**Background**

Fabrication shops weld round flanges, tank ends and frames at a fixed torch. Turning such work by hand gives uneven seams and needs a second person. They need a floor-standing welding turntable: a flat faceplate that turns about one vertical axis and does not tilt. We expect to build 40 a year.

**Goals**

- Faceplate 780 mm across, turning endlessly both ways at 0.1 to 1 rpm.
- Carry 1,000 kg with its centre of gravity up to 150 mm off the axis.
- Turn against 900 Nm for up to a minute, for long work that drags on props.
- Clamp work anywhere from 200 to 280 mm radius with the shops' M16 T-bolts (DIN 650, 18 mm slots).
- Carry 400 A of welding return current while turning, without harming the table's bearing.
- Let the welder start and stop the table with both hands busy, and keep an emergency stop within reach all round the work.

**Constraints**

- Work face 550 to 720 mm above the floor.
- Footprint at most 1,400 x 1,200 mm, including everything fixed to the machine but not loose leads or floor controls.
- Mass at most 550 kg. It is moved by crane with a four-leg sling and held by M12 floor anchors.
- Single-phase 230 V from a 16 A socket, at most 550 W.
- After a stop or a power cut nothing may restart by itself.
- The welding set has a remote-start input for a dry contact. The arc may start only while the table is being driven.
- Spatter and grinding dust, one shift a day.
- Parts that wear, and the drive, must come out with the faceplate in place.

## Design

## What an off-centre tonne does

The payload weighs 9.8 kN. At 150 mm off the axis it tips the table with 1.47 kNm, and this moment travels round as the table turns.

Acceleration hardly counts. With work as wide as the plate, work and table have about 115 kg m² of inertia, so reaching 1 rpm in one second takes some 12 Nm. The 900 Nm of drag sizes the drive.

| Choice | Alternative | Why it loses |
|---|---|---|
| Geared slewing ring under the plate | Central shaft in two bearings 200 mm apart | It carries the moment (7.4 kN per bearing), but needs a separate table gear and fills the middle of the frame |
| Pinion on the ring, 5:1 | Reducer on the table's axis | It must give 900 Nm itself; through the ring 180 Nm is enough |
| Belt 4:1 before the worm | Motor straight on the worm | The motor needs 900/(400 × 0.35) = 6.4 Nm and runs at 1.5 Hz for 0.1 rpm |
| Four brushes | Three brushes | 3 × 125 A = 375 A, under the 400 A asked |

## The stack from floor to work face

The welded frame is 1,080 x 800 x 500 mm, of 73 mm square tube with 4.8 mm walls. On it stand 1 mm shims, a 19 mm seat, the 50 mm ring, a 20 mm hub flange and the 48 mm faceplate: 638 mm in all.

Two cross members carry the seat, 267 mm apart. With the payload 150 mm out towards one of them, that one takes 1.06 times its weight and half the 220 kg table, 11.5 kN. As a central load on a 654 mm span this gives 1.88 kNm. Over the 20.8 cm³ left at the screw holes that is 90 MPa, against a yield of 235 MPa. It swings with every turn, so fatigue at the holes and welds must still be worked out.

The seat is milled as a loose plate. Slotted shims take up the frame's welding errors, so the frame needs no milling.

The faceplate's T-slots are 30 deep and leave 18 mm beneath. Every 10 mm of plate weighs 37 kg, so a 70 mm plate would break the mass limit. The load's centre of gravity stays inside the hub's 198 mm radius, so tipping does not try to lift the plate off the hub.

## From 1,370 rpm to a tenth of a turn

The ratio is 4 × 80 × 5 = 1,600. The motor's 1,370 rpm at 50 Hz give 0.86 rpm, so 5.8 to 58 Hz cover the range.

- **Motor:** 0.37 kW, 2.58 Nm. At 35% efficiency 900 Nm needs 900/(1,600 × 0.35) = 1.6 Nm. At 58 Hz about 2.2 Nm remain. The next larger motor, 0.55 kW, would use up the 550 W in shaft power alone.
- **Reducer:** size 80, rated 280 Nm, loaded with 180 Nm. The frequency drive limits the motor to 2.5 Nm, which at 35% efficiency puts 280 Nm on the reducer and 1,400 Nm on the table. At 50% the reducer would get 400 Nm, so the limit must be set from the measured efficiency. The worm also holds the table, so there is no brake.
- **Pinion:** 18 teeth, module 5. At the limit the tooth force is 280/0.045 = 6.2 kN, about 90 MPa at the root over 44 mm of face.
- **Shaft:** the resultant 6.6 kN acts 46 mm above a flanged bearing. That is 306 Nm on a 30 mm shaft: 116 MPa in bending, 148 MPa with torsion. Fatigue at its collar and keyways isn't reckoned yet.

The drive plate hangs under four pads in slots, and two jack screws set the 0.5 mm backlash. The motor slides 25 mm either way for the belt.

The large pulley's rim stands 20 mm above the deck and some 30 mm outside the faceplate's edge, where it could catch a hand or a sleeve. A fixed cover of 1.5 mm sheet steel therefore stands over it, 3.5 mm clear of the rim. Its plate is held to the deck by four M5 screws and shuts the pulley's slot, but for a corner some 6 mm wide beside the gear guard.

## Getting the current off a turning plate

Current through the ring would pit its balls. A copper track under the plate therefore runs on four 25 mm copper-graphite brushes. At 400 A each carries 100 A, or 20 A/cm².

Four 35 mm² cables of equal length, 1.3 m, lead to an insulated copper bar of 403 mm² that stands out at the rear. Equal lengths help the brushes share evenly. No cable crosses the turning joint.

## Both hands on the torch

Two pedals turn the table, one for each direction. The emergency stop stands on magnets on a 3.5 m lead, so the welder sets it down where he works.

The contactor holds itself in and starts only with the direction selector in its middle. The arc contact runs in series through a direction relay, the drive's run relay, the weld selector and the stop button.

## How forty a year are made

No piece needs its own mould or die.

| Pieces | Material | Process and what it asks |
|---|---|---|
| Legs, rails, cross members, bearer | S235 tube | Sawn square, drilled, welded |
| Feet, caps, lugs, tabs, motor plate | S235 plate | Laser-cut; motor plate bent |
| Deck | S235 sheet | Laser-cut, tapped |
| Panels, gear guard, pulley cover, control box | DC01 sheet | Laser-cut, bent or rolled; powder-coated |
| Seat, faceplate | S235 plate | Plasma- or flame-cut, then milled |
| Hub | C45 plate | Plasma-cut, milled |
| Drive plate | S235 plate | Laser-cut; locating bore milled |
| Shaft | C45 | Turned, milled, ground |
| Pinion | C45 | Turned, hobbed, hardened, ground |
| Pulleys, centre disc | S235 | Turned; keyways broached, the disc's screw holes milled |
| Contact segments, return bar | Copper | Laser-cut; sawn |
| Brush holders | Brass C360 | Turned |
| Brush carriers | Phenolic laminate | Milled; they insulate |

Bought: slewing ring, reducer, motor, belt, bearing unit, brushes, insulators, switchgear, pedals and fasteners.

## In from the right end, and out again

1. Weld and paint the frame. Fit the floor panel, then shim the seat flat.
2. Build reducer, shaft and bearing on the drive plate. Pass this in at the right end and hoist it to its pads.
3. Fit large pulley, motor, belt and return bar, then the deck and the pulley cover.
4. Fit guard, slewing ring, pinion, hub and faceplate.
5. Raise the brushes from below, hang the wired control box, and close the panels.

For service the drive is lowered 160 mm. The 100 mm pinion passes a 104 mm hole in the guard, its end screw then lies 5 mm under the top rail, and with the large pulley drawn off the drive leaves at the right. The brushes come away downward after two nuts each. For the belt the pulley cover comes off first, up 25 mm and out to the right. Two of its screws lie up to 61 mm in under the plate, with about 80 mm of height for the key.

## Check against the brief

| Target | Verdict |
|---|---|
| 780 mm plate, endless, both ways | Met |
| 0.1 to 1 rpm | Range met, 5.8 to 58 Hz; steadiness under load at 0.1 rpm to be tested |
| 1,000 kg at 150 mm | To be tested with a proof load; cross member at 90 MPa, fatigue open |
| 900 Nm for a minute | To be tested: needs 27% drive efficiency with the torque limit lowered to 2.1 Nm |
| Clamping 200 to 280 mm | Met, about 178 to 313 mm |
| 400 A return | 100 A a brush against 125 A if they share evenly; each one's share to be measured |
| Bearing unharmed by current | To be tested |
| Hands-free start, stop within reach | Start and stop by pedal met; the emergency stop's 3.5 m lead reaches any side, but one at a time. The buyer must say whether that will do or more stops are needed |
| Work face 550 to 720 mm | Met, 638 mm |
| 1,400 x 1,200 mm | Met, 1,222 over the lugs x 1,069 from knobs to return bar |
| 550 kg | Met, 475 kg estimated |
| Sling and M12 anchors | Met, four lugs with 28 mm eyes; 14 mm holes in the feet |
| 230 V, 550 W | To be tested; 550 W is the estimate at full motor load, 370 W at the shaft. The torque limit lets through 419 W at 1 rpm, so it must be lowered |
| No restart; arc only while driven | Met by the circuit |
| Spatter and dust | To be tested; teeth guarded, raceway sealed; wear over one shift a day not shown yet |
| Service with the plate on | Met for brushes, belt and drive; missed for the slewing ring, which lies under the plate |

Open before release:

- Fatigue of the cross members and the pinion shaft is still to be worked out.

- The table is not insulated from the frame. The brushes only offer the current an easier path than the balls. If current is measured in the ring, faceplate and hub must be insulated from each other, which the model lacks.
- Speed is open loop, so it sags under load, most at the slow end. If it sags too far, motor and drive need an encoder.
- At the torque limit the reducer has no reserve, and the flanged bearing takes about twice the tooth force, some 13 kN, because the pinion overhangs it. That is above the 11.3 kN static rating usual for its size; at 900 Nm it is about 8.5 kN. The limit must come down to about 2.1 Nm, where 900 Nm needs 27% efficiency, and further if the measured efficiency is above 35%.

Trade-offs I accept:

- At 0.1 rpm the motor's own fan hardly cools it, so high torque there is for short spells.
- The T-slots' entries lie at their outer ends, so nothing can be clamped right at the rim.

One point I do not accept as it stands:

- The slewing ring carries the plate, so no cheap change lets it out from under it. My question to the buyer: may the plate be craned off when the ring is worn? If not, hub, seat, cross members and drive have to be laid out anew, so that the ring unscrews from below and is lowered from a propped plate. The model below doesn't have this.

I hold back its release until the buyer has answered about the ring and the stop, and the open points are settled.

design.py (build123d, millimetres) builds the pieces and their assembly, and ends with product, the parts list, where each made piece names the folder of its shop programs. Its other words: bodies: what moves as one, the first standing still; joins: how the copies of a body hold; joints: a tree, each at 0 in the pose drawn; stops: copies that meet at the end of a range; couples: gears, screws, belts and cables; springs: their two ends; cables: drawn only; order: each copy with the way it comes from, and how far; show: about six seconds of the product at work; carries: the load of its use; yearly: how many are made in a year; spec: the ratings, loads, sizes and flows of such a product; drives: what moves each axis; tools: tool points with their payload. Part 1 of 4:

FILE: design.py
"""Floor welding turntable: a 780 mm faceplate on one vertical axis, for 1,000 kg at 0.1 to 1 rpm.

Drive: 0.37 kW motor, V-belt 4:1, worm reducer 80:1, pinion and geared slewing ring 5:1.
"""

import math

from build123d import *


INCH = 25.4
ON = (Align.CENTER, Align.CENTER, Align.MIN)
UNDER = (Align.CENTER, Align.CENTER, Align.MAX)
PITCH = {4: 0.7, 5: 0.8, 6: 1.0, 8: 1.25, 10: 1.5, 12: 1.75, 16: 2.0}  # coarse threads
CLEAR = {4: 4.5, 5: 5.5, 6: 6.6, 8: 9, 10: 11, 12: 13.5, 16: 17.5}  # clearance holes
LOOSE = {5: 6, 6: 7}  # clearance holes over threads in the welded frame
CLINCH = {4: (5.4, 7.9), 5: (6.4, 8.7)}  # self-clinching nuts: hole, body
GA16, GA14, GA13, GA11 = 1.52, 1.9, 2.28, 3.04  # sheet gauges
PLATE_5, PLATE_6, PLATE_10, PLATE_13, PLATE_25, PLATE_32, PLATE_51 = 4.76, 6.35, 9.53, 12.7, 25.4, 31.75, 50.8  # stock plate


def polar(radius, angle):
    return radius * math.cos(math.radians(angle)), radius * math.sin(math.radians(angle))


def grid(dx, dy):
    return [(-dx / 2, -dy / 2), (dx / 2, -dy / 2), (dx / 2, dy / 2), (-dx / 2, dy / 2)]


# ---- Frame
FRAME_L, FRAME_W, FRAME_H = 1080, 800, 500
TUBE, TUBE_R = 2.875 * INCH, 6
TUBE_WALL = 4.8
FLOOR_GAP = 105  # under the lower rails
LOWER_TOP, UPPER_BOTTOM = FLOOR_GAP + TUBE, FRAME_H - TUBE
LONG_RAIL, SHORT_RAIL = FRAME_L - 2 * TUBE, FRAME_W - 2 * TUBE
LEG = FRAME_H - PLATE_10 - PLATE_6
LEG_X, LEG_Y = (FRAME_L - TUBE) / 2, (FRAME_W - TUBE) / 2
EARTH_SCREW, EARTH_HEIGHT = 5, 45  # the legs' vent is tapped and serves as earth point
FOOT, FOOT_R, FOOT_LEDGE = 115, 22, 35
ANCHOR, ANCHOR_OUT, ANCHOR_ALONG = 14, 19, -20  # for M12 anchors
LUG_H, LUG_R, LUG_EYE, LUG_OUT, LUG_INSET = 100, 30, 28, 41, 7
TAB, TAB_TIP, TAB_HOLE = 45, 10, 12  # corner tabs behind the panels
STRAP_W, STRAP_T = 1.5 * INCH, 0.375 * INCH  # flats that carry the box
STRAP_L = UPPER_BOTTOM - LOWER_TOP
OPENING_Z = (UPPER_BOTTOM + LOWER_TOP) / 2

# ---- Covers
DECK_INSET, DECK_R, DECK_TOP = 3, 5, FRAME_H + GA11
DECK_SCREW, DECK_SCREW_IN, DECK_SCREW_PITCH = 5, 18, 261
DECK_GAP = 3  # round the seat
NOTCH_END, NOTCH_W = 324, 108  # for the pinion shaft's bearing
SLOT_FROM, SLOT_TO, SLOT_W = 266, 459, 39  # the large pulley rises through it, and the belt passes over and beside its rim
SLOT_GUARD_L, SLOT_GUARD_W, SLOT_GUARD_Z = 25, 44, 489  # shuts the slot's free end against fingers while the hood is off
HOOD_L, HOOD_W, HOOD_H = 146, 27, 24  # over the large pulley's rim
HOOD_PLATE_L, HOOD_PLATE_W, HOOD_GAP = 201, 76, 1.5  # the plate shuts the slot round the hood; the gap is to the gear guard, so that it lifts off
HOOD_SCREW, HOOD_SCREWS = 5, (75, 60)
FLOOR_L, FLOOR_W, FLOOR_FLANGE, FLOOR_GLAND_Y = LONG_RAIL - 18, SHORT_RAIL + 60, 15, -290  # shuts the frame from below
PANEL_LAP, PANEL_R, PANEL_SCREW = 7, 3, 6
PANEL_H, PANEL_Y = STRAP_L + 2 * PANEL_LAP, -FRAME_W / 2 - GA16
PANEL_SPLIT, PANEL_SEAM = -125, 1  # the front is split behind the box, so that its right part comes off alone
RATING_W, RATING_H, RATING_T, RATING_AT = 172, 122, 0.91, (134, 295)
RIVET, RIVET_HOLE, RIVET_IN = 3.2, 3.3, 7
RIVETS = grid(RATING_W - 2 * RIVET_IN, RATING_H - 2 * RIVET_IN)

# ---- Bearing seat and slewing ring
SEAT, SEAT_R, SEAT_T, SEAT_HOLE, SEAT_HOLE_R = 340, 8, 19, 8, 68
PACK, PACK_T, PACK_SLOT = 50, 1, 13  # slotted shims, chosen to take up the welded frame's errors under the seat and over the drive plate
SEAT_Z = FRAME_H + PACK_T
SEAT_TOP = SEAT_Z + SEAT_T
CROSS_X = (SEAT - TUBE) / 2
SEAT_SCREW, SEAT_SCREW_YS, SEAT_ACCESS = 12, (-120, 0, 120), 22  # from below, through the cross members
SEAT_SCREWS = [(side * CROSS_X, y) for side in (1, -1) for y in SEAT_SCREW_YS]
RING_H, RACE_H, RING_BORE, BALL_CIRCLE, BALL, RACE_GAP = 50, 44, 230, 318, 20, 3
RACE_BORE = BALL_CIRCLE + RACE_GAP  # of the geared outer race
INNER_CIRCLE, OUTER_CIRCLE, RING_SCREW, RING_SCREWS = 270, 368, 12, 12
RING_SINK, RING_SINK_DEPTH = 20, 13
RING_ANGLES = [(k + 0.5) * 360 / RING_SCREWS for k in range(RING_SCREWS)]
SEAL_H, SEAL_SQUEEZE, GREASE_PORTS = 4, 0.45, (-60, -120)
SEAT_HOLES = [polar(SEAT_HOLE_R, s * a) for s in (1, -1) for a in GREASE_PORTS]  # two take the grease tubes, two drain
MODULE, GEAR_TEETH, PINION_TEETH, PRESSURE_ANGLE, BACKLASH = 5, 90, 18, 20, 0.5
GEAR_CENTRES = MODULE * (GEAR_TEETH + PINION_TEETH) / 2
PINION_ANGLE = -5
PINION_X, PINION_Y = polar(GEAR_CENTRES, PINION_ANGLE)
PINION_TURN = PINION_ANGLE + 180 / PINION_TEETH  # a gap faces the ring
RING_FIT, TABLE_FIT, CASE_FIT = 0.3, 0.14, 0.04  # clearance of the pilots, off the spigot

# ---- Table
TABLE_TURN = 31
TABLE_D, TABLE_T, TABLE_EDGE = 780, 48, 1.5
HUB_D, HUB_T, HUB_PILOT, HUB_SPIGOT = 396, 20, 4, 100
HUB_SPIGOT_H = PLATE_32 - HUB_T - HUB_PILOT
HOLD_HOLE, HUB_HOLES = 6.6, [polar(35, 60 * k) for k in range(6)]  # they hold the hub on the mill
HUB_Z = SEAT_TOP + RING_H
TABLE_Z = HUB_Z + HUB_T
TABLE_TOP = TABLE_Z + TABLE_T
SLOTS, SLOT_IN, SLOT_OUT, SLOT_ENTRY = 4, 164, 345, 40
THROAT, UNDERCUT, UNDERCUT_H, SLOT_DEPTH = 18, 30, 12, 30  # T-slot DIN 650, size 18
RING_MARKS, MARK_DEPTH = range(170, 380, 50), 0.6  # centring rings
RECESS_D, DISC_SUNK, DISC_T, DISC_PLAY, DISC_MARK = 260, 6, 24, 0.4, 56
CENTRE_CIRCLE, CENTRE_SCREW, CENTRE_SCREWS = 190, 16, 6
CENTRE_SINK, CENTRE_SINK_DEPTH = 26, 17
CENTRE_HOLES = [polar(CENTRE_CIRCLE / 2, k * 360 / CENTRE_SCREWS) for k in range(CENTRE_SCREWS)]
DOWEL, DOWEL_L, DOWEL_PRESS, DOWEL_SLIP = 12, 30, 11.97, 12.3  # the dowels clock the faceplate, the spigot centres it
DOWEL_HOLES = [polar(CENTRE_CIRCLE / 2, a) for a in (30, 210)]
EDGE = 1  # lead-in on pilots and bores

# ---- Gear guard
GUARD_R, GUARD_NOSE, GUARD_H, GUARD_LEDGE, GUARD_SEAM = 238, 58, 60, 5, 0.4
GUARD_BORE, GUARD_SCREW = 330, 5
GUARD_PINION_HOLE = MODULE * (PINION_TEETH + 2) + 4  # the drive is lowered and taken out with its pinion, and the table stays on
GUARD_HOLES = grid(290, 290)
WINDOW_L, WINDOW_H, WINDOW_R = 120, 36, 6  # behind a hatch: the teeth are greased, cleaned and gauged through it
HATCH_L, HATCH_H, HATCH_SCREW, HATCH_SCREW_XS = 160, 52, 5, (-70, 70)

# ---- Reducer, drive plate and pinion shaft
WORM_CENTRES, WORM_RATIO, WORM_Z = 80, 80, 415
WORM_X = PINION_X + WORM_CENTRES
CASE_HALF, CASE_R, CASE_PAD, CASE_SPIGOT, CASE_SCREW = 56, 88, 150, 80, 10
CASE_HOLES = grid(124, 124)
BARREL_R, BARREL_HALF, COVER_T = 36, 84, 8
QUILL_D, QUILL_HALF, QUILL_BORE = 45, 60, 28
INPUT_D, JOURNAL_D = 19, 25
DRIVE_Z = WORM_Z + CASE_HALF  # underside of the drive plate
DRIVE_TOP = DRIVE_Z + PLATE_13
DRIVE_X0, DRIVE_X1, DRIVE_Y0, DRIVE_Y1, ARM_X1, ARM_Y1 = 179, 457, -142, 64, 228, 160
PAD_L, PAD_W, PAD_T, PAD_HOLE, PAD_SCREW, PAD_TRAVEL = 40, 2 * INCH, 0.5625 * INCH, 29, 12, 6  # the plate hangs under them
PADS = [(SEAT / 2, -122, 1), (SEAT / 2, 140, 1), (LONG_RAIL / 2, -122, -1), (LONG_RAIL / 2, 40, -1)]  # face, y, side
PAD_SCREWS = [(x + side * PAD_HOLE, y) for x, y, side in PADS]
JACK_X, JACK_YS, JACK_L, JACK_W, JACK_H, JACK_SCREW = 433, (-66, -16), 30, 0.75 * INCH, 1.25 * INCH, 8
UCF_SCREW = 10  # holds the flanged bearing unit UCF206, whose sizes follow
UCF_A = 108  # side of the flange
UCF_W = 80  # hub diameter at the flange
UCF_E = 83  # bolt spacing
UCF_HOLE = 12  # bolt hole
UCF_G = 14  # flange thickness
UCF_HUB = 31  # height of the housing
UCF_I = 18  # height of the bearing's middle
UCF_BORE = 30  # shaft diameter
UCF_SEAT = 62  # ball seat of the insert
UCF_B = 38.1  # inner ring's length
UCF_SHORT = 15.9  # inner ring from the middle to its short end
UCF_BO = 19  # insert's outer ring width
UCF_RIM = 39.7  # inner ring's outside
UCF_GRUB = 6  # two grub screws, 120 degrees apart
UCF_KEY = 3  # hexagon key for them
UCF_END = 5  # grub screws from the long end
SHAFT_D, COLLAR_D, SHAFT_FIT, SHAFT_SHORT = 30, 37, 0.02, 1
PINION_W = 48
SHAFT_Z = WORM_Z - QUILL_HALF + SHAFT_SHORT
SHIM, SHIM_D = 1, 40  # under the collar: chosen so that the reducer's bearings and the flanged one don't pull against each other
COLLAR_FROM = 2 * QUILL_HALF - SHAFT_SHORT + SHIM
COLLAR_TO = DRIVE_TOP + UCF_I - UCF_SHORT - SHAFT_Z
PINION_Z = SHAFT_Z + COLLAR_TO + UCF_B
SHAFT_L = PINION_Z + PINION_W - SHAFT_SHORT - SHAFT_Z
KEY_W, KEY_H, KEY_SUNK, KEY_RISE = 8, 7, 4, 3.3  # DIN 6885 A 8 x 7
KEYS = [(QUILL_HALF, 50, QUILL_BORE), (SHAFT_L - (PINION_W - SHAFT_SHORT) / 2, 40, SHAFT_D)]  # middle, length, shaft diameter
END_SCREW, END_THREAD, END_WASHER = 10, 24, 44

# ---- Belt and motor
BELT_Y, BELT_LENGTH, BELT_W, BELT_H, BELT_ABOVE = 84, 1022, 10, 6, 2.5  # section ZX, bought for 0.5 kW or more on the small pulley; drawn without its notches
LARGE_PULLEY, SMALL_PULLEY = 212, 53  # datum diameters
LARGE_GROOVE, SMALL_GROOVE = 38, 34  # groove angles of ISO 4183, section Z: over and up to 80 mm datum diameter
GROOVE_DEPTH, PULLEY_RIM, PULLEY_HUB, SET_SCREW = 10, 16, 14, 6
LARGE_HUB, SMALL_HUB = 44, 36
LARGE_KEY, SMALL_KEY = (6, 2.8), (5, 2.3)  # keyways: width, depth
MOTOR_H, MOTOR_A, MOTOR_B, MOTOR_C, MOTOR_D, MOTOR_E = 71, 112, 90, 45, 14, 30  # IEC 71 B3
MOTOR_AC, MOTOR_LB, MOTOR_AD, MOTOR_BOX, MOTOR_FOOT = 138, 213, 112, 94, 9
MOTOR_PLATE_L, MOTOR_PLATE_W, MOTOR_PLATE_H, MOTOR_PLATE_BEND = 190, 160, 30, 5
MOTOR_SCREW, MOTOR_TRAVEL = 6, 50  # half of it takes the belt up, as ISO 155 asks; half slackens it
MOTOR_BASE = LOWER_TOP + MOTOR_PLATE_H
BELT_FREE = BELT_LENGTH - math.pi * (LARGE_PULLEY + SMALL_PULLEY) / 2
BELT_CENTRES = (BELT_FREE + math.sqrt(BELT_FREE**2 - 2 * (LARGE_PULLEY - SMALL_PULLEY) ** 2)) / 4
BELT_SLOPE = math.degrees(math.asin((WORM_Z - MOTOR_BASE - MOTOR_H) / BELT_CENTRES))
MOTOR_X = WORM_X - polar(BELT_CENTRES, BELT_SLOPE)[0]
MOTOR_Y = BELT_Y - PULLEY_RIM / 2  # the shaft's shoulder
MOTOR_PLATE_Y = MOTOR_Y - MOTOR_C - MOTOR_B / 2

# ---- Weld return and greasing
TRACK_R, BRUSH_ANGLES = 300, (-76, -35, 104, 145)  # four brushes share 500 A
SEGMENTS, SEGMENT_IN, SEGMENT_OUT, SEGMENT_GAP = 4, 265, 316, 0.1
SEGMENT_SCREW, SEGMENT_SCREW_R, SEGMENT_ANGLES, SEGMENT_SINK = 5, 276, (15, 45, 75), 11.2
SEGMENT_THREAD = 10
HOLDER_D, HOLDER_H = 34, 72  # its mouth stands 5 mm under the contact ring, so that a worn brush is still guided
HOLDER_GUIDE, SPRING_POCKET = 55, 24  # bored so deep for the brush, and drilled on down for the spring
HOLDER_SEAT, HOLDER_PRESS, HOLDER_FLOOR, SHUNT_HOLE = 30, 0.08, 5, 17  # its shank is pressed into the carrier
BRUSH_D, BRUSH_L, BRUSH_PLAY = 25, 48, 0.2
CARRIER_BOSS, CARRIER_BOSS_H, CARRIER_PLAY = 40, GA11 + 5, 0.6  # the boss stands through the deck, and insulates the holder from it
CARRIER_FROM, CARRIER_TO, CARRIER_W, CARRIER_T = -34, 76, 42, PLATE_25
CARRIER_SCREW, CARRIER_SCREW_X, CARRIER_TURNS = 5, 26, (90, 0, 270, 180)
STUD, STUD_X, STUD_SINK, STUD_SINK_DEPTH = 8, 60, 18, 11  # on the carrier: it clamps the shunt's lug to the cable's, palm to palm
HOLDER_Z = FRAME_H + CARRIER_BOSS_H
BRUSH_Z = TABLE_Z - PLATE_5 - BRUSH_L
SPRING_D, SPRING_WIRE, SPRING_COILS, SPRING_FREE = 22, 1.6, 8, 90  # 34 N on a new brush, 21 N after its 15 mm of wear
SPRING_Z = HOLDER_Z - CARRIER_T + HOLDER_FLOOR
SPRING_FITTED = BRUSH_Z - SPRING_Z
PALM_W, PALM_T, LUG_TUBE, SHUNT_TUBE = 17, 3, 12, 10  # cable lugs, 35 and 25 mm2
LUG_REACH, LUG_CRANK, LUG_RISE = 40, 17, 28  # to the mouth of a straight lug; aside and up to that of an angled one
RETURN_X, BAR_W, BAR_T, BAR_FROM, BAR_TO, BAR_GAP = -170, 1.25 * INCH, 0.5 * INCH, 182, 447, 6  # the copper bar stands out through the rear panel
BAR_LUG_YS, BAR_LEAD_Y, BAR_LEAD_SCREW = (294, 322, 238, 266), 429, 12  # each brush's cable, and the welder's return lead
INSULATOR, INSULATOR_H, INSULATOR_STUD, INSULATOR_THREAD, INSULATOR_YS = 30, 30, 8, 14, (200, 360)
BRACKET_TO = 385  # the flat under the insulators lies on the rear rail
BAR_Z = LOWER_TOP + STRAP_T + INSULATOR_H
RETURN_CABLE, MOTOR_CABLE, LOOM = 12, 9, 10
CLIP_SCREW, CLIP_YS, CLIP_ZS = 5, (-100, 100), (23.5, -9.5)  # on the motor bearer
BLOCK_L, BLOCK, BLOCK_AT = 60, 0.875 * INCH, (12, -293)
NIPPLE, NIPPLE_PITCH, NIPPLE_X, NIPPLE_THREAD, GREASE_WAY = 8, 1, 9, 7.5, 3
BLOCK_SCREW, BLOCK_SCREW_X, BLOCK_THREAD, FITTING_HOLE, FITTING_L = 5, 24, 11, 15, 18

# ---- Control box; places on the door and walls are measured from the middle of the box's back
BOX_W, BOX_H, BOX_D, BOX_LIP, BEND_R, SEAM = 310, 300, 175, 16, 1.5, 0.2
BOX_X, BOX_Y, BOX_Z = -255, -FRAME_W / 2 - GA13, 323
DOOR_D, DOOR_T, DOOR_GAP, DOOR_INSET = 15, GA14, 3, 5
DOOR_W, DOOR_H = BOX_W - 2 * DOOR_INSET, BOX_H - 2 * DOOR_INSET
GASKET_T, GASKET_INSET, GASKET_W = 4.5, 3, 11
DOOR_Y = BOX_Y - BOX_D - DOOR_GAP - DOOR_D  # its front
DOOR_TAB_W, DOOR_TAB_L, DOOR_TAB_U, DOOR_LIFT = 30, 26, -100, 2  # under the box's top lip: the shut door can't be lifted off its pins
BOX_STUD, BOX_STUD_L, BOX_STUD_HOLE, BOX_HOLES = 6, 25, 8, grid(200, 160)  # the box hangs on clinch studs, with nuts inside the frame
POST, POST_H, POST_SCREW, POSTS = 7.1, 12, 5, grid(250, 240)  # clinch standoffs
MOUNT_W, MOUNT_H, MOUNT_SCREW = 270, 260, 4
MOUNT_Y = BOX_Y - POST_H - GA14  # the mounting plate's face
METER_AT, METER_CUTOUT, METER_BEZEL, METER_DEEP = (39, 90), (92, 45), (104, 54), 62  # DIN 96 x 48 cut-out
METER_TERMINALS = (-26, -14, 14, 26)  # 24 V, 0 V, signal, signal's 0 V
CONTROL_HOLE, CONTROL_NOTCH, CONTROL_NOTCH_TO = 22.3, 3.2, 13  # 22 mm panel devices
SELECTORS_AT, SPEED_AT = [(3, 12), (56, 12), (3, -48)], (56, -48)
LEGEND_W, LEGEND_H, LEGEND_T, LEGEND_BELOW = 36, 50, 1, 18
LOCK_AT, LOCK_D, LOCK_FLAT, LOCK_CAM, LOCK_L = (106, 0), 19, 16, 45, 16
LAMP_AT, ISOLATOR_AT, SIDE_GLAND_AT = (111, 113), (112, 52), (97, -114)  # right wall: from the back, up
ISOLATOR, ISOLATOR_SCREWS, ISOLATOR_SHAFT, ISOLATOR_T, ISOLATOR_SEAT = 48, 36, 10, 4, 1.5
GLAND, SIDE_GLAND = 16, 12
GLANDS_AT = [(120, 125), (85, 140), (50, 140), (-81, 76), (30, 50)]  # bottom: mains, two pedals, motor, emergency stop
EARTH_GLAND_AT = (-40, 45)  # bottom: the frame's earth wire
HINGE_L, HINGE_D, HINGE_OUT, HINGE_LEAF, HINGE_T, HINGE_ZS = 70, 8, 5, 11, 1.5, (-95, 95)
DOOR_SWING = 220  # until it meets the lifting lug
HINGE_X, HINGE_Y = BOX_X - BOX_W / 2 - HINGE_OUT, BOX_Y - BOX_D - DOOR_GAP / 2
BOX_EARTH_AT, DOOR_EARTH_AT, EARTH_STUD = (-20, 95), (-105, -100), 5  # earth studs
LOOM_U, LOOM_ON_DOOR, LOOM_ON_BOTTOM = -122, 22, 126  # the clips of the door's wires
RAIL_L, RAIL_W, RAIL_H, RAIL_U, RAIL_VS, RAIL_HOLES = 172, 35, 7.5, 41, (65, -68), (-70, 70)  # DIN rail TS 35
VFD_AT, VFD_SIZE, VFD_HOLES = (-96, 3), (68, 128, 112), [(-28, 59), (28, -59)]
DIN = {  # name: place along the rail, rail, width, height, depth, terminals across, terminals deep
    "Breaker": (-23, 0, 36, 82, 66, 2, 1),
    "Contactor": (20, 0, 45, 77, 76, 3, 2),
    "Supply": (63, 0, 35, 90, 55, 2, 1),
    "Relay-1": (92, 0, 16, 78, 64, 2, 3),
    "Relay-2": (110, 0, 16, 78, 64, 2, 3),
    "Filter": (-18, 1, 45, 78, 60, 3, 1),
    "Terminals": (65, 1, 104, 48, 40, 20, 1),
}
WIRE_HOLE, WIRE_HOLE_DEPTH, MAINS_CORD = 4, 6, 8

# ---- Emergency stop: a station on magnets and a 3.5 m lead, which the welder sets down at hand; it is parked behind the table
STATION_AT, STATION, STATION_R, STATION_H, STATION_SPLIT, STATION_WALL = (-325, 345), 72, 6, 65, 35, 2.5
STATION_HOLES, STATION_SCREW, STATION_ENTRY = grid(40, 40), 4, 15
LID_HOLES, LID_PILLAR, LID_SINK, LID_SINK_DEPTH, LID_THREAD = grid(58, 58), 12, 7.5, 20, 14
MAGNET_D, MAGNET_H = 25, 7
COIL_AT, COIL_R, COIL_TURNS = (-330, 490), 110, 3  # the spare lead

# ---- Pedals, and what else lies about
KEY_AT, KEY_TURN, MAINS_PLUG_AT, TORCH_PLUG_AT, LOOSE_TAG_AT = (-235, -482), 212, (-150, 480), (630, -140), (600, -50)
PEDAL_AT, PEDAL_PITCH = (-263, -955), 96
PEDAL_PLATE_W, PEDAL_PLATE_L, PEDAL_PLATE_R, PEDAL_FOOT, PEDAL_SCREW = 212, 200, 16, 5, 5
PEDAL_Z = PEDAL_FOOT + PLATE_5
PEDAL_SPRING_Y, PEDAL_SPRING_L, PEDAL_TAIL, PEDAL_TONGUE = -15, 38, 14, 12
PEDAL_HOLES, PEDAL_THREAD = [(0, PEDAL_SPRING_Y), (0, 55)], 8  # the front screw ends under the spring, the rear one goes on into the cover
PEDAL_BASE_T, PEDAL_PIVOT, PEDAL_LEAD, PEDAL_SWING = 6, (22, 32), (82, 23), 10


# ======================================================================== shared features


def revolved(*points):
    """A piece turned about z from its half section (radius, z)."""
    with BuildPart() as part:
        with BuildSketch(Plane.XZ):
            Polygon(*points, align=None)
        revolve(axis=Axis.Z)
    return part.part


def drilled_depth(d, thread, pitch=None):
    """A blind tapped hole is drilled this deep, to the drill's shoulder."""
    return thread + 3 * (pitch or PITCH[d])


def blind_thread(d, thread, pitch=None):
    """The room of a blind tapped hole that goes down from z = 0."""
    core, deep = (d - (pitch or PITCH[d])) / 2, drilled_depth(d, thread, pitch)
    return revolved((0, 0), (d / 2, 0), (d / 2, -thread), (core, -thread), (core, -deep), (0, -deep - 0.6 * core))


def tube(length, axis):
    """The frame's square tube, centred on the origin."""
    with BuildPart() as part:
        with BuildSketch(Plane.YZ if axis == "X" else Plane.XY):
            RectangleRounded(TUBE, TUBE, TUBE_R)
            RectangleRounded(TUBE - 2 * TUBE_WALL, TUBE - 2 * TUBE_WALL, TUBE_R - TUBE_WALL, mode=Mode.SUBTRACT)
        extrude(amount=length / 2, both=True)
    return part.part


def gear_outline(teeth, root_r, arcs):
    """Involute teeth, the first one on +x, each flank in so many arcs; each gear is thinned by half the backlash."""
    alpha, pitch_r, step = math.radians(PRESSURE_ANGLE), MODULE * teeth / 2, 360 / teeth
    base, tip, root = pitch_r * math.cos(alpha), pitch_r + MODULE, pitch_r - 1.25 * MODULE

    def half(r):
        a = math.acos(min(base / r, 1))
        return math.degrees((math.pi * MODULE - BACKLASH) / (4 * pitch_r) + math.tan(alpha) - alpha - math.tan(a) + a)

    start = max(base, root + root_r)
    radii = [start + (tip - start) * (k / (2 * arcs)) ** 1.3 for k in range(2 * arcs + 1)]
    knee = half(start) + math.degrees(0.11 * (start - root - root_r) / root)  # under the base circle the hob leaves a slightly leaning flank
    foot = knee + math.degrees(root_r / root)
    with BuildLine() as tooth:
        for side in (-1, 1):
            for k in range(arcs):
                ThreePointArc(*[polar(r, side * half(r)) for r in radii[2 * k : 2 * k + 3]])
            TangentArc(polar(root, side * foot), polar(root + root_r, side * knee), tangent=polar(1, side * (foot - 90)))
            if base > root + root_r:
                Line(polar(root + root_r, side * knee), polar(start, side * half(start)))
        ThreePointArc(polar(tip, -half(tip)), polar(tip, 0), polar(tip, half(tip)))
        ThreePointArc(polar(root, foot), polar(root, step / 2), polar(root, step - foot))
    return Face(Wire([edge.rotate(Axis.Z, k * step) for k in range(teeth) for edge in tooth.edges()]))


# ======================================================================== frame


def make_leg():
    with BuildPart() as leg:
        add(Pos(0, 0, LEG / 2) * tube(LEG, "Z"))
        with Locations(Plane((-TUBE / 2, 0, EARTH_HEIGHT), z_dir=(-1, 0, 0))):
            Hole(EARTH_SCREW / 2, 2 * TUBE_WALL)
    return leg.part


def make_leg_cap():
    with BuildPart() as cap:
        with BuildSketch():
            RectangleRounded(TUBE, TUBE, TUBE_R)
        extrude(amount=PLATE_6)
        with Locations((TUBE / 2 - DECK_SCREW_IN, TUBE / 2 - DECK_SCREW_IN)):
            Hole(DECK_SCREW / 2)
    return cap.part


def make_foot():
    middle = TUBE / 2 + FOOT_LEDGE - FOOT / 2
    with BuildPart() as foot:
        with BuildSketch():
            with Locations((middle, middle)):
                RectangleRounded(FOOT, FOOT, FOOT_R)
            with Locations((TUBE / 2 + ANCHOR_OUT, ANCHOR_ALONG), (ANCHOR_ALONG, TUBE / 2 + ANCHOR_OUT)):
                Circle(ANCHOR / 2, mode=Mode.SUBTRACT)
        extrude(amount=PLATE_10)
    return foot.part


def make_lifting_lug():
    """Its back lies on x = 0, its top on y = 0."""
    reach = math.hypot(LUG_OUT, LUG_H - LUG_R)
    touch = math.degrees(math.atan2(LUG_R - LUG_H, -LUG_OUT) + math.acos(LUG_R / reach))
    low = Vector(LUG_OUT, -LUG_R) + Vector(polar(LUG_R, touch))
    with BuildPart() as lug:
        with BuildSketch():
            with BuildLine():
                Polyline(low, (0, -LUG_H), (0, 0), (LUG_OUT, 0))
                ThreePointArc((LUG_OUT, 0), (LUG_OUT + LUG_R, -LUG_R), low)
            make_face()
            with Locations((LUG_OUT, -LUG_R)):
                Circle(LUG_EYE / 2, mode=Mode.SUBTRACT)
        extrude(amount=PLATE_13)
    return lug.part


# Tapped holes in the rails, which lie along x with their outer side to -y: place, way out, diameter.
# They also let the welding gas out. The lower rails lie upside down.
LONG_RAIL_HOLES = [((x, DECK_SCREW_IN - TUBE / 2, TUBE / 2), (0, 0, 1), DECK_SCREW) for x in (-DECK_SCREW_PITCH, 0, DECK_SCREW_PITCH)]
SHORT_RAIL_HOLES = LONG_RAIL_HOLES[1:2]
BEARER_HOLES = [((x, TUBE / 2, z), (0, 1, 0), CLIP_SCREW) for z in CLIP_ZS for x in CLIP_YS]
CROSS_HOLES = [((x, 0, side * TUBE / 2), (0, 0, side), d) for side, d in ((1, CLEAR[SEAT_SCREW]), (-1, SEAT_ACCESS)) for x in SEAT_SCREW_YS]  # these are plain


def rail(length, holes):
    with BuildPart() as part:
        add(tube(length, "X"))
        for place, way, d in holes:
            with Locations(Plane(place, z_dir=way)):
                Hole(d / 2, 2 * TUBE_WALL)
    return part.part


def make_long_rail():
    return rail(LONG_RAIL, LONG_RAIL_HOLES)


def make_short_rail():
    return rail(SHORT_RAIL, SHORT_RAIL_HOLES)


def make_cross_member():
    return rail(SHORT_RAIL, CROSS_HOLES)


def make_motor_bearer():
    return rail(SHORT_RAIL, BEARER_HOLES)


def make_panel_tab():
    with BuildPart() as tab:
        with BuildSketch():
            Polygon((0, 0), (TAB, 0), (TAB, TAB_TIP), (TAB_TIP, TAB), (0, TAB), align=None)
        extrude(amount=PLATE_10)
        with Locations((TAB_HOLE, TAB_HOLE)):
            Hole(PANEL_SCREW / 2)
    return tab.part


STRAP_HOLES = sorted({BOX_Z + v - OPENING_Z for _, v in BOX_HOLES})


def make_box_strap():
    with BuildPart() as strap:
        Box(STRAP_W, STRAP_L, STRAP_T)
        with Locations(*[(0, y) for y in STRAP_HOLES]):
            Hole(BOX_STUD_HOLE / 2)
    return strap.part


def make_drive_pad():
    with BuildPart() as pad:
        Box(PAD_W, PAD_L, PAD_T)
        with Locations((PAD_HOLE - PAD_W / 2, 0)):
            Hole(PAD_SCREW / 2)
    return pad.part


def motor_slots():
    with BuildSketch() as slots:
        with Locations(*grid(MOTOR_A, MOTOR_B)):  # the motor slides to tighten the belt
            SlotCenterToCenter(MOTOR_TRAVEL, LOOSE[MOTOR_SCREW])
    return slots.sketch


def make_motor_plate():
    """A channel whose top is z = 0. It stands on its flanges, so the motor's screws pass over the bearer."""
    with BuildPart() as plate:
        with BuildSketch(Plane.YZ):
            with Locations((0, -MOTOR_PLATE_H)):
                RectangleRounded(MOTOR_PLATE_W, 2 * MOTOR_PLATE_H, MOTOR_PLATE_BEND + PLATE_5)
                RectangleRounded(MOTOR_PLATE_W - 2 * PLATE_5, 2 * (MOTOR_PLATE_H - PLATE_5), MOTOR_PLATE_BEND, mode=Mode.SUBTRACT)
                Rectangle(MOTOR_PLATE_W, MOTOR_PLATE_H, align=(Align.CENTER, Align.MAX), mode=Mode.SUBTRACT)
        extrude(amount=MOTOR_PLATE_L / 2, both=True)
        extrude(motor_slots(), amount=PLATE_5, dir=(0, 0, -1), mode=Mode.SUBTRACT)
    return plate.part


def make_bar_bracket():
    """Its y is the frame's."""
    with BuildPart() as bracket:
        with Locations((0, (BAR_FROM + BRACKET_TO) / 2)):
            Box(STRAP_W, BRACKET_TO - BAR_FROM, STRAP_T, align=ON)
        with Locations(*[(0, y) for y in INSULATOR_YS]):
            Hole(STUD / 2)
    return bracket.part


def make_slot_guard():
    with BuildPart() as guard:
        Box(SLOT_GUARD_L, SLOT_GUARD_W, PLATE_5, align=ON)
    return guard.part


def make_bearing_seat():
    with BuildPart() as seat:
        with BuildSketch():
            RectangleRounded(SEAT, SEAT, SEAT_R)
        extrude(amount=SEAT_T)
        Cylinder((RING_BORE - RING_FIT) / 2, PLATE_25, align=ON)  # pilots the inner race
        chamfer(seat.edges().group_by(Axis.Z)[-1], EDGE)
        with Locations(*SEAT_HOLES):
            Hole(SEAT_HOLE / 2)
        with Locations(*[polar(INNER_CIRCLE / 2, a) for a in RING_ANGLES]):
            Hole(RING_SCREW / 2)
        with Locations(*SEAT_SCREWS):
            Hole(SEAT_SCREW / 2)
        with Locations(*GUARD_HOLES):
            Hole(GUARD_SCREW / 2)
    return seat.part


# ======================================================================== covers

DECK_HOLES = [(k * DECK_SCREW_PITCH, s * (FRAME_W / 2 - DECK_SCREW_IN)) for s in (-1, 1) for k in range(-2, 3)] + [(s * (FRAME_L / 2 - DECK_SCREW_IN), 0) for s in (-1, 1)]
HOOD_PLATE_X = (SLOT_FROM + SLOT_TO) / 2
HOOD_HOLES = [(HOOD_PLATE_X + x, BELT_Y + y) for x, y in grid(*HOOD_SCREWS)]
BRUSHES_AT = [polar(TRACK_R, a) for a in BRUSH_ANGLES]
CARRIER_HOLES = [Vector(at) + Vector(polar(side * CARRIER_SCREW_X, turn)) for at, turn in zip(BRUSHES_AT, CARRIER_TURNS) for side in (-1, 1)]
FLOOR_HOLES = [(k * DECK_SCREW_PITCH, s * (SHORT_RAIL / 2 + DECK_SCREW_IN)) for s in (-1, 1) for k in (-1, 0, 1)]
FLOOR_GLAND_AT = (BOX_X + GLANDS_AT[3][0], FLOOR_GLAND_Y)
FLOOR_CUTS = [(*p, LOOSE[DECK_SCREW]) for p in FLOOR_HOLES] + [(*FLOOR_GLAND_AT, GLAND + 0.2)]


def make_deck():
    with BuildPart() as deck:
        with BuildSketch():
            RectangleRounded(FRAME_L - 2 * DECK_INSET, FRAME_W - 2 * DECK_INSET, DECK_R)
            RectangleRounded(SEAT + 2 * DECK_GAP, SEAT + 2 * DECK_GAP, DECK_R, mode=Mode.SUBTRACT)
            with Locations((NOTCH_END / 2, PINION_Y)):
                RectangleRounded(NOTCH_END, NOTCH_W, DECK_R, mode=Mode.SUBTRACT)
            with Locations(((SLOT_FROM + SLOT_TO) / 2, BELT_Y)):
                RectangleRounded(SLOT_TO - SLOT_FROM, SLOT_W, DECK_R, mode=Mode.SUBTRACT)
            with Locations(*DECK_HOLES):
                Circle(LOOSE[DECK_SCREW] / 2, mode=Mode.SUBTRACT)
            with Locations(*BRUSHES_AT):
                Circle((CARRIER_BOSS + CARRIER_PLAY) / 2, mode=Mode.SUBTRACT)
            with Locations(*HOOD_HOLES):  # tapped
                Circle(HOOD_SCREW / 2, mode=Mode.SUBTRACT)
            with Locations(*CARRIER_HOLES):  # tapped: their screws stay in the deck, and serve as studs
                Circle(CARRIER_SCREW / 2, mode=Mode.SUBTRACT)
            with Locations(BLOCK_AT):
                with GridLocations(2 * NIPPLE_X, 0, 2, 1):
                    Circle(FITTING_HOLE / 2, mode=Mode.SUBTRACT)
                with GridLocations(2 * BLOCK_SCREW_X, 0, 2, 1):
                    Circle(CLEAR[BLOCK_SCREW] / 2, mode=Mode.SUBTRACT)
        extrude(amount=GA11)
    return deck.part


def panel(opening, left=None, right=None, thickness=GA16):
    """It laps the opening all round, or ends at the x that is given."""
    left, right = left or -opening / 2 - PANEL_LAP, right or opening / 2 + PANEL_LAP
    with BuildPart() as part:
        with BuildSketch():
            with Locations(((left + right) / 2, 0)):
                RectangleRounded(right - left, PANEL_H, PANEL_R)
            with Locations(*grid(opening - 2 * TAB_HOLE, STRAP_L - 2 * TAB_HOLE)):
                Circle(LOOSE[PANEL_SCREW] / 2, mode=Mode.SUBTRACT)
        extrude(amount=thickness)
    return part.part


def make_front_panel():
    """Its left end slides in between the rails and the box's back."""
    with BuildPart() as front:
        add(panel(LONG_RAIL, left=PANEL_SPLIT + PANEL_SEAM))
        with Locations(*[(RATING_AT[0] + u, RATING_AT[1] + v - OPENING_Z) for u, v in RIVETS]):
            Hole(RIVET_HOLE / 2)
    return front.part


def make_box_panel():
    """Thicker than the front panel."""
    with BuildPart() as behind:
        add(panel(LONG_RAIL, right=PANEL_SPLIT, thickness=GA13))
        with Locations(*[(BOX_X + u, BOX_Z + v - OPENING_Z) for u, v in BOX_HOLES]):
            Hole(BOX_STUD_HOLE / 2)
    return behind.part


def make_rear_panel():
    with BuildPart() as rear:
        add(panel(LONG_RAIL))
        with BuildSketch():
            with Locations((-RETURN_X, BAR_Z + BAR_T / 2 - OPENING_Z)):
                RectangleRounded(BAR_W + 2 * BAR_GAP, BAR_T + 2 * BAR_GAP, PANEL_R)
        extrude(amount=GA16, mode=Mode.SUBTRACT)
    return rear.part


def make_end_panel():
    return panel(SHORT_RAIL)


def make_floor_panel():
    """Its top is z = 0. It slides in between the legs; the gaps beside its flanges let the motor's air in."""
    with BuildPart() as floor:
        with BuildSketch(Plane.XZ):
            with Locations((0, -FLOOR_FLANGE)):
                RectangleRounded(FLOOR_L, 2 * FLOOR_FLANGE, BEND_OUT)
                RectangleRounded(FLOOR_L - 2 * GA16, 2 * (FLOOR_FLANGE - GA16), BEND_R, mode=Mode.SUBTRACT)
                Rectangle(FLOOR_L, FLOOR_FLANGE, align=(Align.CENTER, Align.MAX), mode=Mode.SUBTRACT)
        extrude(amount=FLOOR_W / 2, both=True)
        for x, y, d in FLOOR_CUTS:
            with Locations((x, y)):
                Hole(d / 2)
    return floor.part


def make_rating_plate():
    with BuildPart() as plate:
        with BuildSketch():
            RectangleRounded(RATING_W, RATING_H, PANEL_R)
            with Locations(*RIVETS):
                Circle(RIVET_HOLE / 2, mode=Mode.SUBTRACT)
        extrude(amount=RATING_T)
    return plate.part


GUARD_TOUCH = math.degrees(math.acos((GUARD_R - GUARD_NOSE) / GEAR_CENTRES))  # where the straights leave the arcs
GUARD_STRAIGHT = polar(GEAR_CENTRES, GUARD_TOUCH)[1]
WINDOW = Plane(Vector(*polar(GUARD_R + GA16, GUARD_TOUCH), GUARD_H / 2) + polar(GUARD_STRAIGHT / 2, GUARD_TOUCH - 90), x_dir=polar(1, GUARD_TOUCH + 90), z_dir=polar(1, GUARD_TOUCH))  # on the rear straight


def pear(grow):
    """The outline round ring and pinion, with the pinion on +x."""
    big, small, nose = GUARD_R + grow, GUARD_NOSE + grow, Vector(GEAR_CENTRES, 0)
    with BuildSketch() as outline:
        with BuildLine():
            a = ThreePointArc(polar(big, GUARD_TOUCH), (-big, 0), polar(big, -GUARD_TOUCH))
            b = ThreePointArc(nose + polar(small, -GUARD_TOUCH), nose + (small, 0), nose + polar(small, GUARD_TOUCH))
            Line(a @ 1, b @ 0)
            Line(b @ 1, a @ 0)
        make_face()
    return outline.sketch


def make_guard_floor():
    with BuildPart() as floor:
        with BuildSketch():
            add(pear(GA16 + GUARD_LEDGE), rotation=PINION_ANGLE)
            Circle(GUARD_BORE / 2, mode=Mode.SUBTRACT)
            with Locations((PINION_X, PINION_Y)):
                Circle(GUARD_PINION_HOLE / 2, mode=Mode.SUBTRACT)
            with Locations(*GUARD_HOLES):
                Circle(CLEAR[GUARD_SCREW] / 2, mode=Mode.SUBTRACT)
        extrude(amount=GA14)
    return floor.part


def window_cuts():
    with BuildSketch() as cuts:
        RectangleRounded(WINDOW_L, WINDOW_H, WINDOW_R)
        with Locations(*[(x, 0) for x in HATCH_SCREW_XS]):
            Circle(CLINCH[HATCH_SCREW][0] / 2)
    return cuts.sketch


def make_guard_band():
    with BuildPart() as band:
        with BuildSketch():
            add(pear(GA16))
            add(pear(0), mode=Mode.SUBTRACT)
            with Locations((-GUARD_R, 0)):  # the seam, welded
                Rectangle(4 * GA16, GUARD_SEAM, mode=Mode.SUBTRACT)
        extrude(amount=GUARD_H)
        with BuildSketch(WINDOW):
            add(window_cuts())
        extrude(amount=2 * GA16, both=True, mode=Mode.SUBTRACT)
    return band.part


def make_guard_hatch():
    with BuildPart() as hatch:
        with BuildSketch():
            RectangleRounded(HATCH_L, HATCH_H, WINDOW_R)
            with Locations(*[(x, 0) for x in HATCH_SCREW_XS]):
                Circle(CLEAR[HATCH_SCREW] / 2, mode=Mode.SUBTRACT)
        extrude(amount=GA16)
    return hatch.part


def make_hood_plate():
    """Drawn where it lies in the frame's plan."""
    with BuildPart() as plate:
        with BuildSketch():
            with Locations((HOOD_PLATE_X, BELT_Y)):
                RectangleRounded(HOOD_PLATE_L, HOOD_PLATE_W, PANEL_R)
            add(pear(GA16 + GUARD_LEDGE + HOOD_GAP), rotation=PINION_ANGLE, mode=Mode.SUBTRACT)
            with Locations((WORM_X, BELT_Y)):
                Rectangle(HOOD_L - 2 * GA16, HOOD_W - 2 * GA16, mode=Mode.SUBTRACT)
            with Locations(*HOOD_HOLES):
                Circle(CLEAR[HOOD_SCREW] / 2, mode=Mode.SUBTRACT)
        extrude(amount=GA16)
    return plate.part


def hood_block(inset):
    with BuildPart() as block:
        Box(HOOD_L - 2 * inset, HOOD_W - 2 * inset, HOOD_H - inset, align=ON)
        fillet(block.edges().group_by(Axis.Z)[-1], BEND_OUT - inset)
    return block.part


def make_pulley_hood():
    """Folded from one sheet, its corners welded shut. It stands on its plate."""
    with BuildPart() as hood:
        add(hood_block(0))
        add(hood_block(GA16), mode=Mode.SUBTRACT)
    return hood.part


# ======================================================================== drive


def make_drive_plate():
    """Drawn where it lies in the frame's plan."""
    with BuildPart() as plate:
        with BuildSketch() as outline:
            Polygon((DRIVE_X0, DRIVE_Y0), (DRIVE_X1, DRIVE_Y0), (DRIVE_X1, DRIVE_Y1), (ARM_X1, DRIVE_Y1), (ARM_X1, ARM_Y1), (DRIVE_X0, ARM_Y1), align=None)
            fillet(outline.vertices(), 8)
            with Locations(*PAD_SCREWS):  # the plate slides to set the backlash
                SlotCenterToCenter(PAD_TRAVEL, CLEAR[PAD_SCREW], mode=Mode.SUBTRACT)
        extrude(amount=PLATE_13)
        with Locations((PINION_X, PINION_Y)):
            add(revolved((0, 0), (CASE_SPIGOT / 2 + EDGE, 0), (CASE_SPIGOT / 2, EDGE), (CASE_SPIGOT / 2, PLATE_13), (0, PLATE_13)), mode=Mode.SUBTRACT)
            with Locations(*CASE_HOLES):
                Hole(CLEAR[CASE_SCREW] / 2)
            with Locations(*grid(UCF_E, UCF_E)):
                Hole(UCF_SCREW / 2)
    return plate.part


def make_jack_block():
    with BuildPart() as block:
        Box(JACK_W, JACK_L, JACK_H)
        with Locations(Plane.YZ):
            Hole(JACK_SCREW / 2)
    return block.part


SHAFT_PROFILE = [  # radius, z
    ((QUILL_BORE - SHAFT_FIT) / 2 - EDGE, 0),
    ((QUILL_BORE - SHAFT_FIT) / 2, EDGE),
    ((QUILL_BORE - SHAFT_FIT) / 2, COLLAR_FROM),
    (COLLAR_D / 2, COLLAR_FROM),
    (COLLAR_D / 2, COLLAR_TO),
    ((SHAFT_D - SHAFT_FIT) / 2, COLLAR_TO),
    ((SHAFT_D - SHAFT_FIT) / 2, SHAFT_L - EDGE),
    ((SHAFT_D - SHAFT_FIT) / 2 - EDGE, SHAFT_L),
]


def make_output_shaft():
    with BuildPart() as shaft:
        add(revolved((0, 0), *SHAFT_PROFILE, (0, SHAFT_L)))
        for middle, length, d in KEYS:
            with BuildSketch(Plane.YZ.offset(d / 2 - KEY_SUNK)):
                with Locations((0, middle)):
                    SlotOverall(length, KEY_W, rotation=90)
            extrude(amount=KEY_H, mode=Mode.SUBTRACT)
        with Locations(Pos(0, 0, SHAFT_L), Rot(180, 0, 0)):
            add(blind_thread(END_SCREW, END_THREAD), mode=Mode.SUBTRACT)
    return shaft.part


def keyed_bore(d, length, key_w, key_depth):
    """A bore with lead-ins and a keyway toward +x, from z = 0 up."""
    r = d / 2
    with BuildPart() as bore:
        add(revolved((0, 0), (r + EDGE / 2, 0), (r, EDGE / 2), (r, length - EDGE / 2), (r + EDGE / 2, length), (0, length)))
        Box(r + key_depth, key_w, length, align=(Align.MIN, Align.CENTER, Align.MIN))
    return bore.part


def make_pinion():
    with BuildPart() as pinion:
        extrude(gear_outline(PINION_TEETH, 0.41 * MODULE, 3), amount=PINION_W, dir=(0, 0, 1))
        add(keyed_bore(SHAFT_D, PINION_W, KEY_W, KEY_RISE), mode=Mode.SUBTRACT)
    return pinion.part


def make_end_washer():
    with BuildPart() as washer:
        Cylinder(END_WASHER / 2, PLATE_5, align=ON)
        Hole(CLEAR[END_SCREW] / 2)
    return washer.part


PULLEY_L = PULLEY_RIM + PULLEY_HUB


def groove_floor(angle):
    return BELT_W - 2 * GROOVE_DEPTH * math.tan(math.radians(angle / 2))


def pulley(datum, angle, hub, bore, key):
    """One groove for a Z belt; the hub is on top, with a set screw over the key."""
    r, middle, c, floor = datum / 2 + BELT_ABOVE, PULLEY_RIM / 2, EDGE / 2, groove_floor(angle)
    groove = [(r, middle - BELT_W / 2), (r - GROOVE_DEPTH, middle - floor / 2), (r - GROOVE_DEPTH, middle + floor / 2), (r, middle + BELT_W / 2)]
    with BuildPart() as part:
        add(revolved((0, 0), (r - c, 0), (r, c), *groove, (r, PULLEY_RIM - c), (r - c, PULLEY_RIM), (hub / 2, PULLEY_RIM), (hub / 2, PULLEY_L - c), (hub / 2 - c, PULLEY_L), (0, PULLEY_L)))
        add(keyed_bore(bore, PULLEY_L, *key), mode=Mode.SUBTRACT)
        with Locations(Plane((hub / 2, 0, PULLEY_RIM + PULLEY_HUB / 2), z_dir=(1, 0, 0))):
            Hole(SET_SCREW / 2, hub / 2)
    return part.part


def make_large_pulley():
    return pulley(LARGE_PULLEY, LARGE_GROOVE, LARGE_HUB, INPUT_D, LARGE_KEY)


def make_small_pulley():
    return pulley(SMALL_PULLEY, SMALL_GROOVE, SMALL_HUB, MOTOR_D, SMALL_KEY)


# ======================================================================== table


def make_hub():
    """z = 0 is the face that lies on the geared race."""
    pilot, spigot, top = (RACE_BORE - RING_FIT) / 2, (HUB_SPIGOT - TABLE_FIT) / 2, HUB_T + HUB_SPIGOT_H
    with BuildPart() as hub:
        add(revolved((0, -HUB_PILOT), (pilot - EDGE, -HUB_PILOT), (pilot, EDGE - HUB_PILOT), (pilot, 0), (HUB_D / 2, 0), (HUB_D / 2, HUB_T), (spigot, HUB_T), (spigot, top - EDGE), (spigot - EDGE, top), (0, top)))
        with Locations(*[(*polar(OUTER_CIRCLE / 2, a), HUB_T) for a in RING_ANGLES]):
            CounterBoreHole(CLEAR[RING_SCREW] / 2, RING_SINK / 2, RING_SINK_DEPTH)
        with Locations(*CENTRE_HOLES):
            Hole(CENTRE_SCREW / 2)
        with Locations(*DOWEL_HOLES):
            Hole(DOWEL_PRESS / 2)
        with Locations(*HUB_HOLES):
            Hole(HOLD_HOLE / 2)
    return hub.part


SEGMENT_HOLES = [polar(SEGMENT_SCREW_R, k * 360 / SEGMENTS + a) for k in range(SEGMENTS) for a in SEGMENT_ANGLES]
RECESS_FLOOR = TABLE_T - DISC_SUNK - DISC_T


def make_faceplate():
    """z = 0 is the face that lies on the hub."""
    r, bore, c = TABLE_D / 2, HUB_SPIGOT / 2, TABLE_EDGE
    marks = [p for m in reversed(RING_MARKS) for p in ((m + MARK_DEPTH, TABLE_T), (m, TABLE_T - MARK_DEPTH), (m - MARK_DEPTH, TABLE_T))]
    with BuildPart() as plate:
        add(revolved((bore + EDGE, 0), (r - c, 0), (r, c), (r, TABLE_T - c), (r - c, TABLE_T), *marks, (RECESS_D / 2, TABLE_T), (RECESS_D / 2, RECESS_FLOOR), (bore, RECESS_FLOOR), (bore, EDGE)))
        for width, height in ((THROAT, SLOT_DEPTH), (UNDERCUT, UNDERCUT_H)):
            with BuildSketch(Plane.XY.offset(TABLE_T - SLOT_DEPTH)):
                with PolarLocations((SLOT_IN + SLOT_OUT) / 2, SLOTS):
                    SlotCenterToCenter(SLOT_OUT - SLOT_IN, width)
                with PolarLocations(SLOT_OUT, SLOTS):  # the bolt's head goes in here
                    Circle(SLOT_ENTRY / 2)
            extrude(amount=height, mode=Mode.SUBTRACT)
        with Locations(*CENTRE_HOLES):
            Hole(CLEAR[CENTRE_SCREW] / 2)
        with Locations(*DOWEL_HOLES):
            Hole(DOWEL_SLIP / 2)
        with Locations(*[Pos(*p) * Rot(180, 0, 0) for p in SEGMENT_HOLES]):
            add(blind_thread(SEGMENT_SCREW, SEGMENT_THREAD), mode=Mode.SUBTRACT)
    return plate.part


def make_centre_disc():
    r, m = (RECESS_D - DISC_PLAY) / 2, DISC_MARK / 2
    mark = [(m + MARK_DEPTH, DISC_T), (m, DISC_T - MARK_DEPTH), (m - MARK_DEPTH, DISC_T)]
    with BuildPart() as disc:
        add(revolved((0, 0), (r - EDGE, 0), (r, EDGE), (r, DISC_T - EDGE), (r - EDGE, DISC_T), *mark, (2 * MARK_DEPTH, DISC_T), (0, DISC_T - 2 * MARK_DEPTH)))
        with Locations(*[(*p, DISC_T) for p in CENTRE_HOLES]):
            CounterBoreHole(CLEAR[CENTRE_SCREW] / 2, CENTRE_SINK / 2, CENTRE_SINK_DEPTH)
    return disc.part


def make_contact_segment():
    """The brushes run on its face z = 0."""
    a, b = SEGMENT_GAP, 360 / SEGMENTS - SEGMENT_GAP
    with BuildPart() as segment:
        with BuildSketch():
            with BuildLine():
                inner = CenterArc((0, 0), SEGMENT_IN, a, b - a)
                outer = CenterArc((0, 0), SEGMENT_OUT, a, b - a)
                Line(inner @ 0, outer @ 0)
                Line(inner @ 1, outer @ 1)
            make_face()
        extrude(amount=PLATE_5, dir=(0, 0, 1))
        with Locations(*[Pos(*polar(SEGMENT_SCREW_R, t)) * Rot(180, 0, 0) for t in SEGMENT_ANGLES]):
            CounterSinkHole(CLEAR[SEGMENT_SCREW] / 2, SEGMENT_SINK / 2, counter_sink_angle=90)
    return segment.part

# ======================================================================== weld return and greasing


def make_brush_holder():
    """Its shoulder is z = 0. It only guides the brush: the current leaves by the shunt, through the hole in its floor."""
    r, bore, shank, hole, c = HOLDER_D / 2, (BRUSH_D + BRUSH_PLAY) / 2, (HOLDER_SEAT + HOLDER_PRESS) / 2, SHUNT_HOLE / 2, EDGE / 2
    end, floor, pocket, guide = -CARRIER_T, HOLDER_FLOOR - CARRIER_T, SPRING_POCKET / 2, HOLDER_H - HOLDER_GUIDE
    return revolved((hole, end), (shank - EDGE, end), (shank, end + EDGE), (shank, 0), (r, 0), (r, HOLDER_H - c), (r - c, HOLDER_H), (bore + c, HOLDER_H), (bore, HOLDER_H - c),
                    (bore, guide), (pocket, guide - (bore - pocket)), (pocket, floor), (hole, floor))


def make_brush_carrier():
    """z = 0 lies under the deck. It slides up on two screws; with their nuts off, holder and brush come away downward."""
    with BuildPart() as carrier:
        with BuildSketch():
            with Locations(((CARRIER_FROM + CARRIER_TO) / 2, 0)):
                SlotOverall(CARRIER_TO - CARRIER_FROM, CARRIER_W)
        extrude(amount=CARRIER_BOSS_H - CARRIER_T)
        Cylinder(CARRIER_BOSS / 2, CARRIER_BOSS_H, align=ON)
        Hole(HOLDER_SEAT / 2)
        chamfer(carrier.edges().group_by(Axis.Z)[-1], EDGE / 2)
        with GridLocations(2 * CARRIER_SCREW_X, 0, 2, 1):
            Hole(CLEAR[CARRIER_SCREW] / 2)
        with Locations((STUD_X, 0)):  # the stud's head lies well clear of the deck
            CounterBoreHole(CLEAR[STUD] / 2, STUD_SINK / 2, STUD_SINK_DEPTH)
    return carrier.part


def make_return_bar():
    """Its y is the frame's."""
    with BuildPart() as bar:
        with Locations((0, (BAR_FROM + BAR_TO) / 2)):
            Box(BAR_W, BAR_TO - BAR_FROM, BAR_T, align=ON)
        with Locations(*[(0, y) for y in BAR_LUG_YS]):
            Hole(STUD / 2)
        with Locations(*[(0, y) for y in INSULATOR_YS]):
            Hole(CLEAR[STUD] / 2)
        with Locations((0, BAR_LEAD_Y)):
            Hole(CLEAR[BAR_LEAD_SCREW] / 2)
    return bar.part


def make_brush_spring():
    with BuildPart() as spring:
        Cylinder(SPRING_D / 2, SPRING_FITTED, align=ON)
        Hole(SPRING_D / 2 - SPRING_WIRE)
    return spring.part


NIPPLE_Z = BLOCK - 7


def make_grease_block():
    """Nipples in front, tubes below; a drilled way joins each pair."""
    with BuildPart() as block:
        Box(BLOCK_L, BLOCK, BLOCK, align=ON)
        for x in (-NIPPLE_X, NIPPLE_X):
            with Locations(Plane((x, -BLOCK / 2, NIPPLE_Z), z_dir=(0, -1, 0)), Plane((x, 0, 0), z_dir=(0, 0, -1))):
                add(blind_thread(NIPPLE, NIPPLE_THREAD, NIPPLE_PITCH), mode=Mode.SUBTRACT)
            with Locations((x, 0)):
                add(revolved((0, 0), (GREASE_WAY / 2, 0), (GREASE_WAY / 2, NIPPLE_Z + GREASE_WAY / 2), (0, NIPPLE_Z + 0.8 * GREASE_WAY)), mode=Mode.SUBTRACT)
        with Locations(*[Pos(x, 0) * Rot(180, 0, 0) for x in (-BLOCK_SCREW_X, BLOCK_SCREW_X)]):
            add(blind_thread(BLOCK_SCREW, BLOCK_THREAD), mode=Mode.SUBTRACT)
    return block.part


# ======================================================================== control box: x to the right, y up, z toward the operator

BEND_OUT, DOOR_BEND = BEND_R + GA16, BEND_R + DOOR_T


def control_hole():
    with BuildSketch() as hole:
        Circle(CONTROL_HOLE / 2)
        Rectangle(CONTROL_NOTCH, CONTROL_NOTCH_TO, align=(Align.CENTER, Align.MIN))
    return hole.sketch


BACK_HOLES = [(u, v, BOX_STUD) for u, v in BOX_HOLES] + [(u, v, POST) for u, v in POSTS]
RIGHT_HOLES = [(*LAMP_AT, CONTROL_HOLE), (*ISOLATOR_AT, ISOLATOR_SHAFT), (*SIDE_GLAND_AT, SIDE_GLAND + 0.2)] + [(ISOLATOR_AT[0] + a, ISOLATOR_AT[1] + b, CLEAR[4]) for a, b in grid(ISOLATOR_SCREWS, ISOLATOR_SCREWS)]


def make_box_shell():
    """Back, both side walls and their front lips, folded from one sheet."""
    with BuildPart() as shell:
        with BuildSketch(Plane.XZ):
            with Locations((0, BOX_D / 2)):
                RectangleRounded(BOX_W, BOX_D, BEND_OUT)
                RectangleRounded(BOX_W - 2 * GA16, BOX_D - 2 * GA16, BEND_R, mode=Mode.SUBTRACT)
            with Locations((0, BOX_D)):
                Rectangle(BOX_W - 2 * BOX_LIP, BOX_LIP, mode=Mode.SUBTRACT)
        extrude(amount=BOX_H / 2, both=True)
        for u, v, d in BACK_HOLES:
            with Locations((u, v)):
                Hole(d / 2, 2 * GA16)
        for w, v, d in RIGHT_HOLES:
            with Locations(Plane((BOX_W / 2, v, w), z_dir=(1, 0, 0))):
                Hole(d / 2, 2 * GA16)
    return shell.part


CAP_W, CAP_LIP_W = BOX_W - 2 * GA16 - 2 * SEAM, BOX_W - 2 * BOX_LIP - 2 * SEAM
BOTTOM_HOLES = [(-u, w, GLAND) for u, w in GLANDS_AT] + [(-EARTH_GLAND_AT[0], EARTH_GLAND_AT[1], SIDE_GLAND)]


def cap_outline(holes):
    """The flat of the box's top or bottom, up to the bend of its lip; y runs from the back to the front."""
    with BuildSketch() as outline:
        with Locations((0, (GA16 + BOX_D - BEND_OUT) / 2)):
            RectangleRounded(CAP_W, BOX_D - BEND_OUT - GA16, BEND_R)
        for x, y, d in holes:
            with Locations((x, y)):
                Circle(d / 2 + 0.1, mode=Mode.SUBTRACT)
    return outline.sketch


def box_cap(holes):
    with BuildPart() as cap:
        extrude(cap_outline(holes), amount=GA16)
        with BuildSketch(Plane.YZ):  # the lip
            with Locations((BOX_D - BOX_LIP, BOX_LIP)):
                RectangleRounded(2 * BOX_LIP, 2 * BOX_LIP, BEND_OUT)
                RectangleRounded(2 * (BOX_LIP - GA16), 2 * (BOX_LIP - GA16), BEND_R, mode=Mode.SUBTRACT)
            with Locations((BOX_D - BEND_OUT, 0)):
                Rectangle(BEND_OUT, BOX_LIP, align=Align.MIN, mode=Mode.INTERSECT)
        extrude(amount=CAP_LIP_W / 2, both=True)
    return cap.part


def make_box_top():
    return box_cap([])


def make_box_bottom():
    return box_cap(BOTTOM_HOLES)
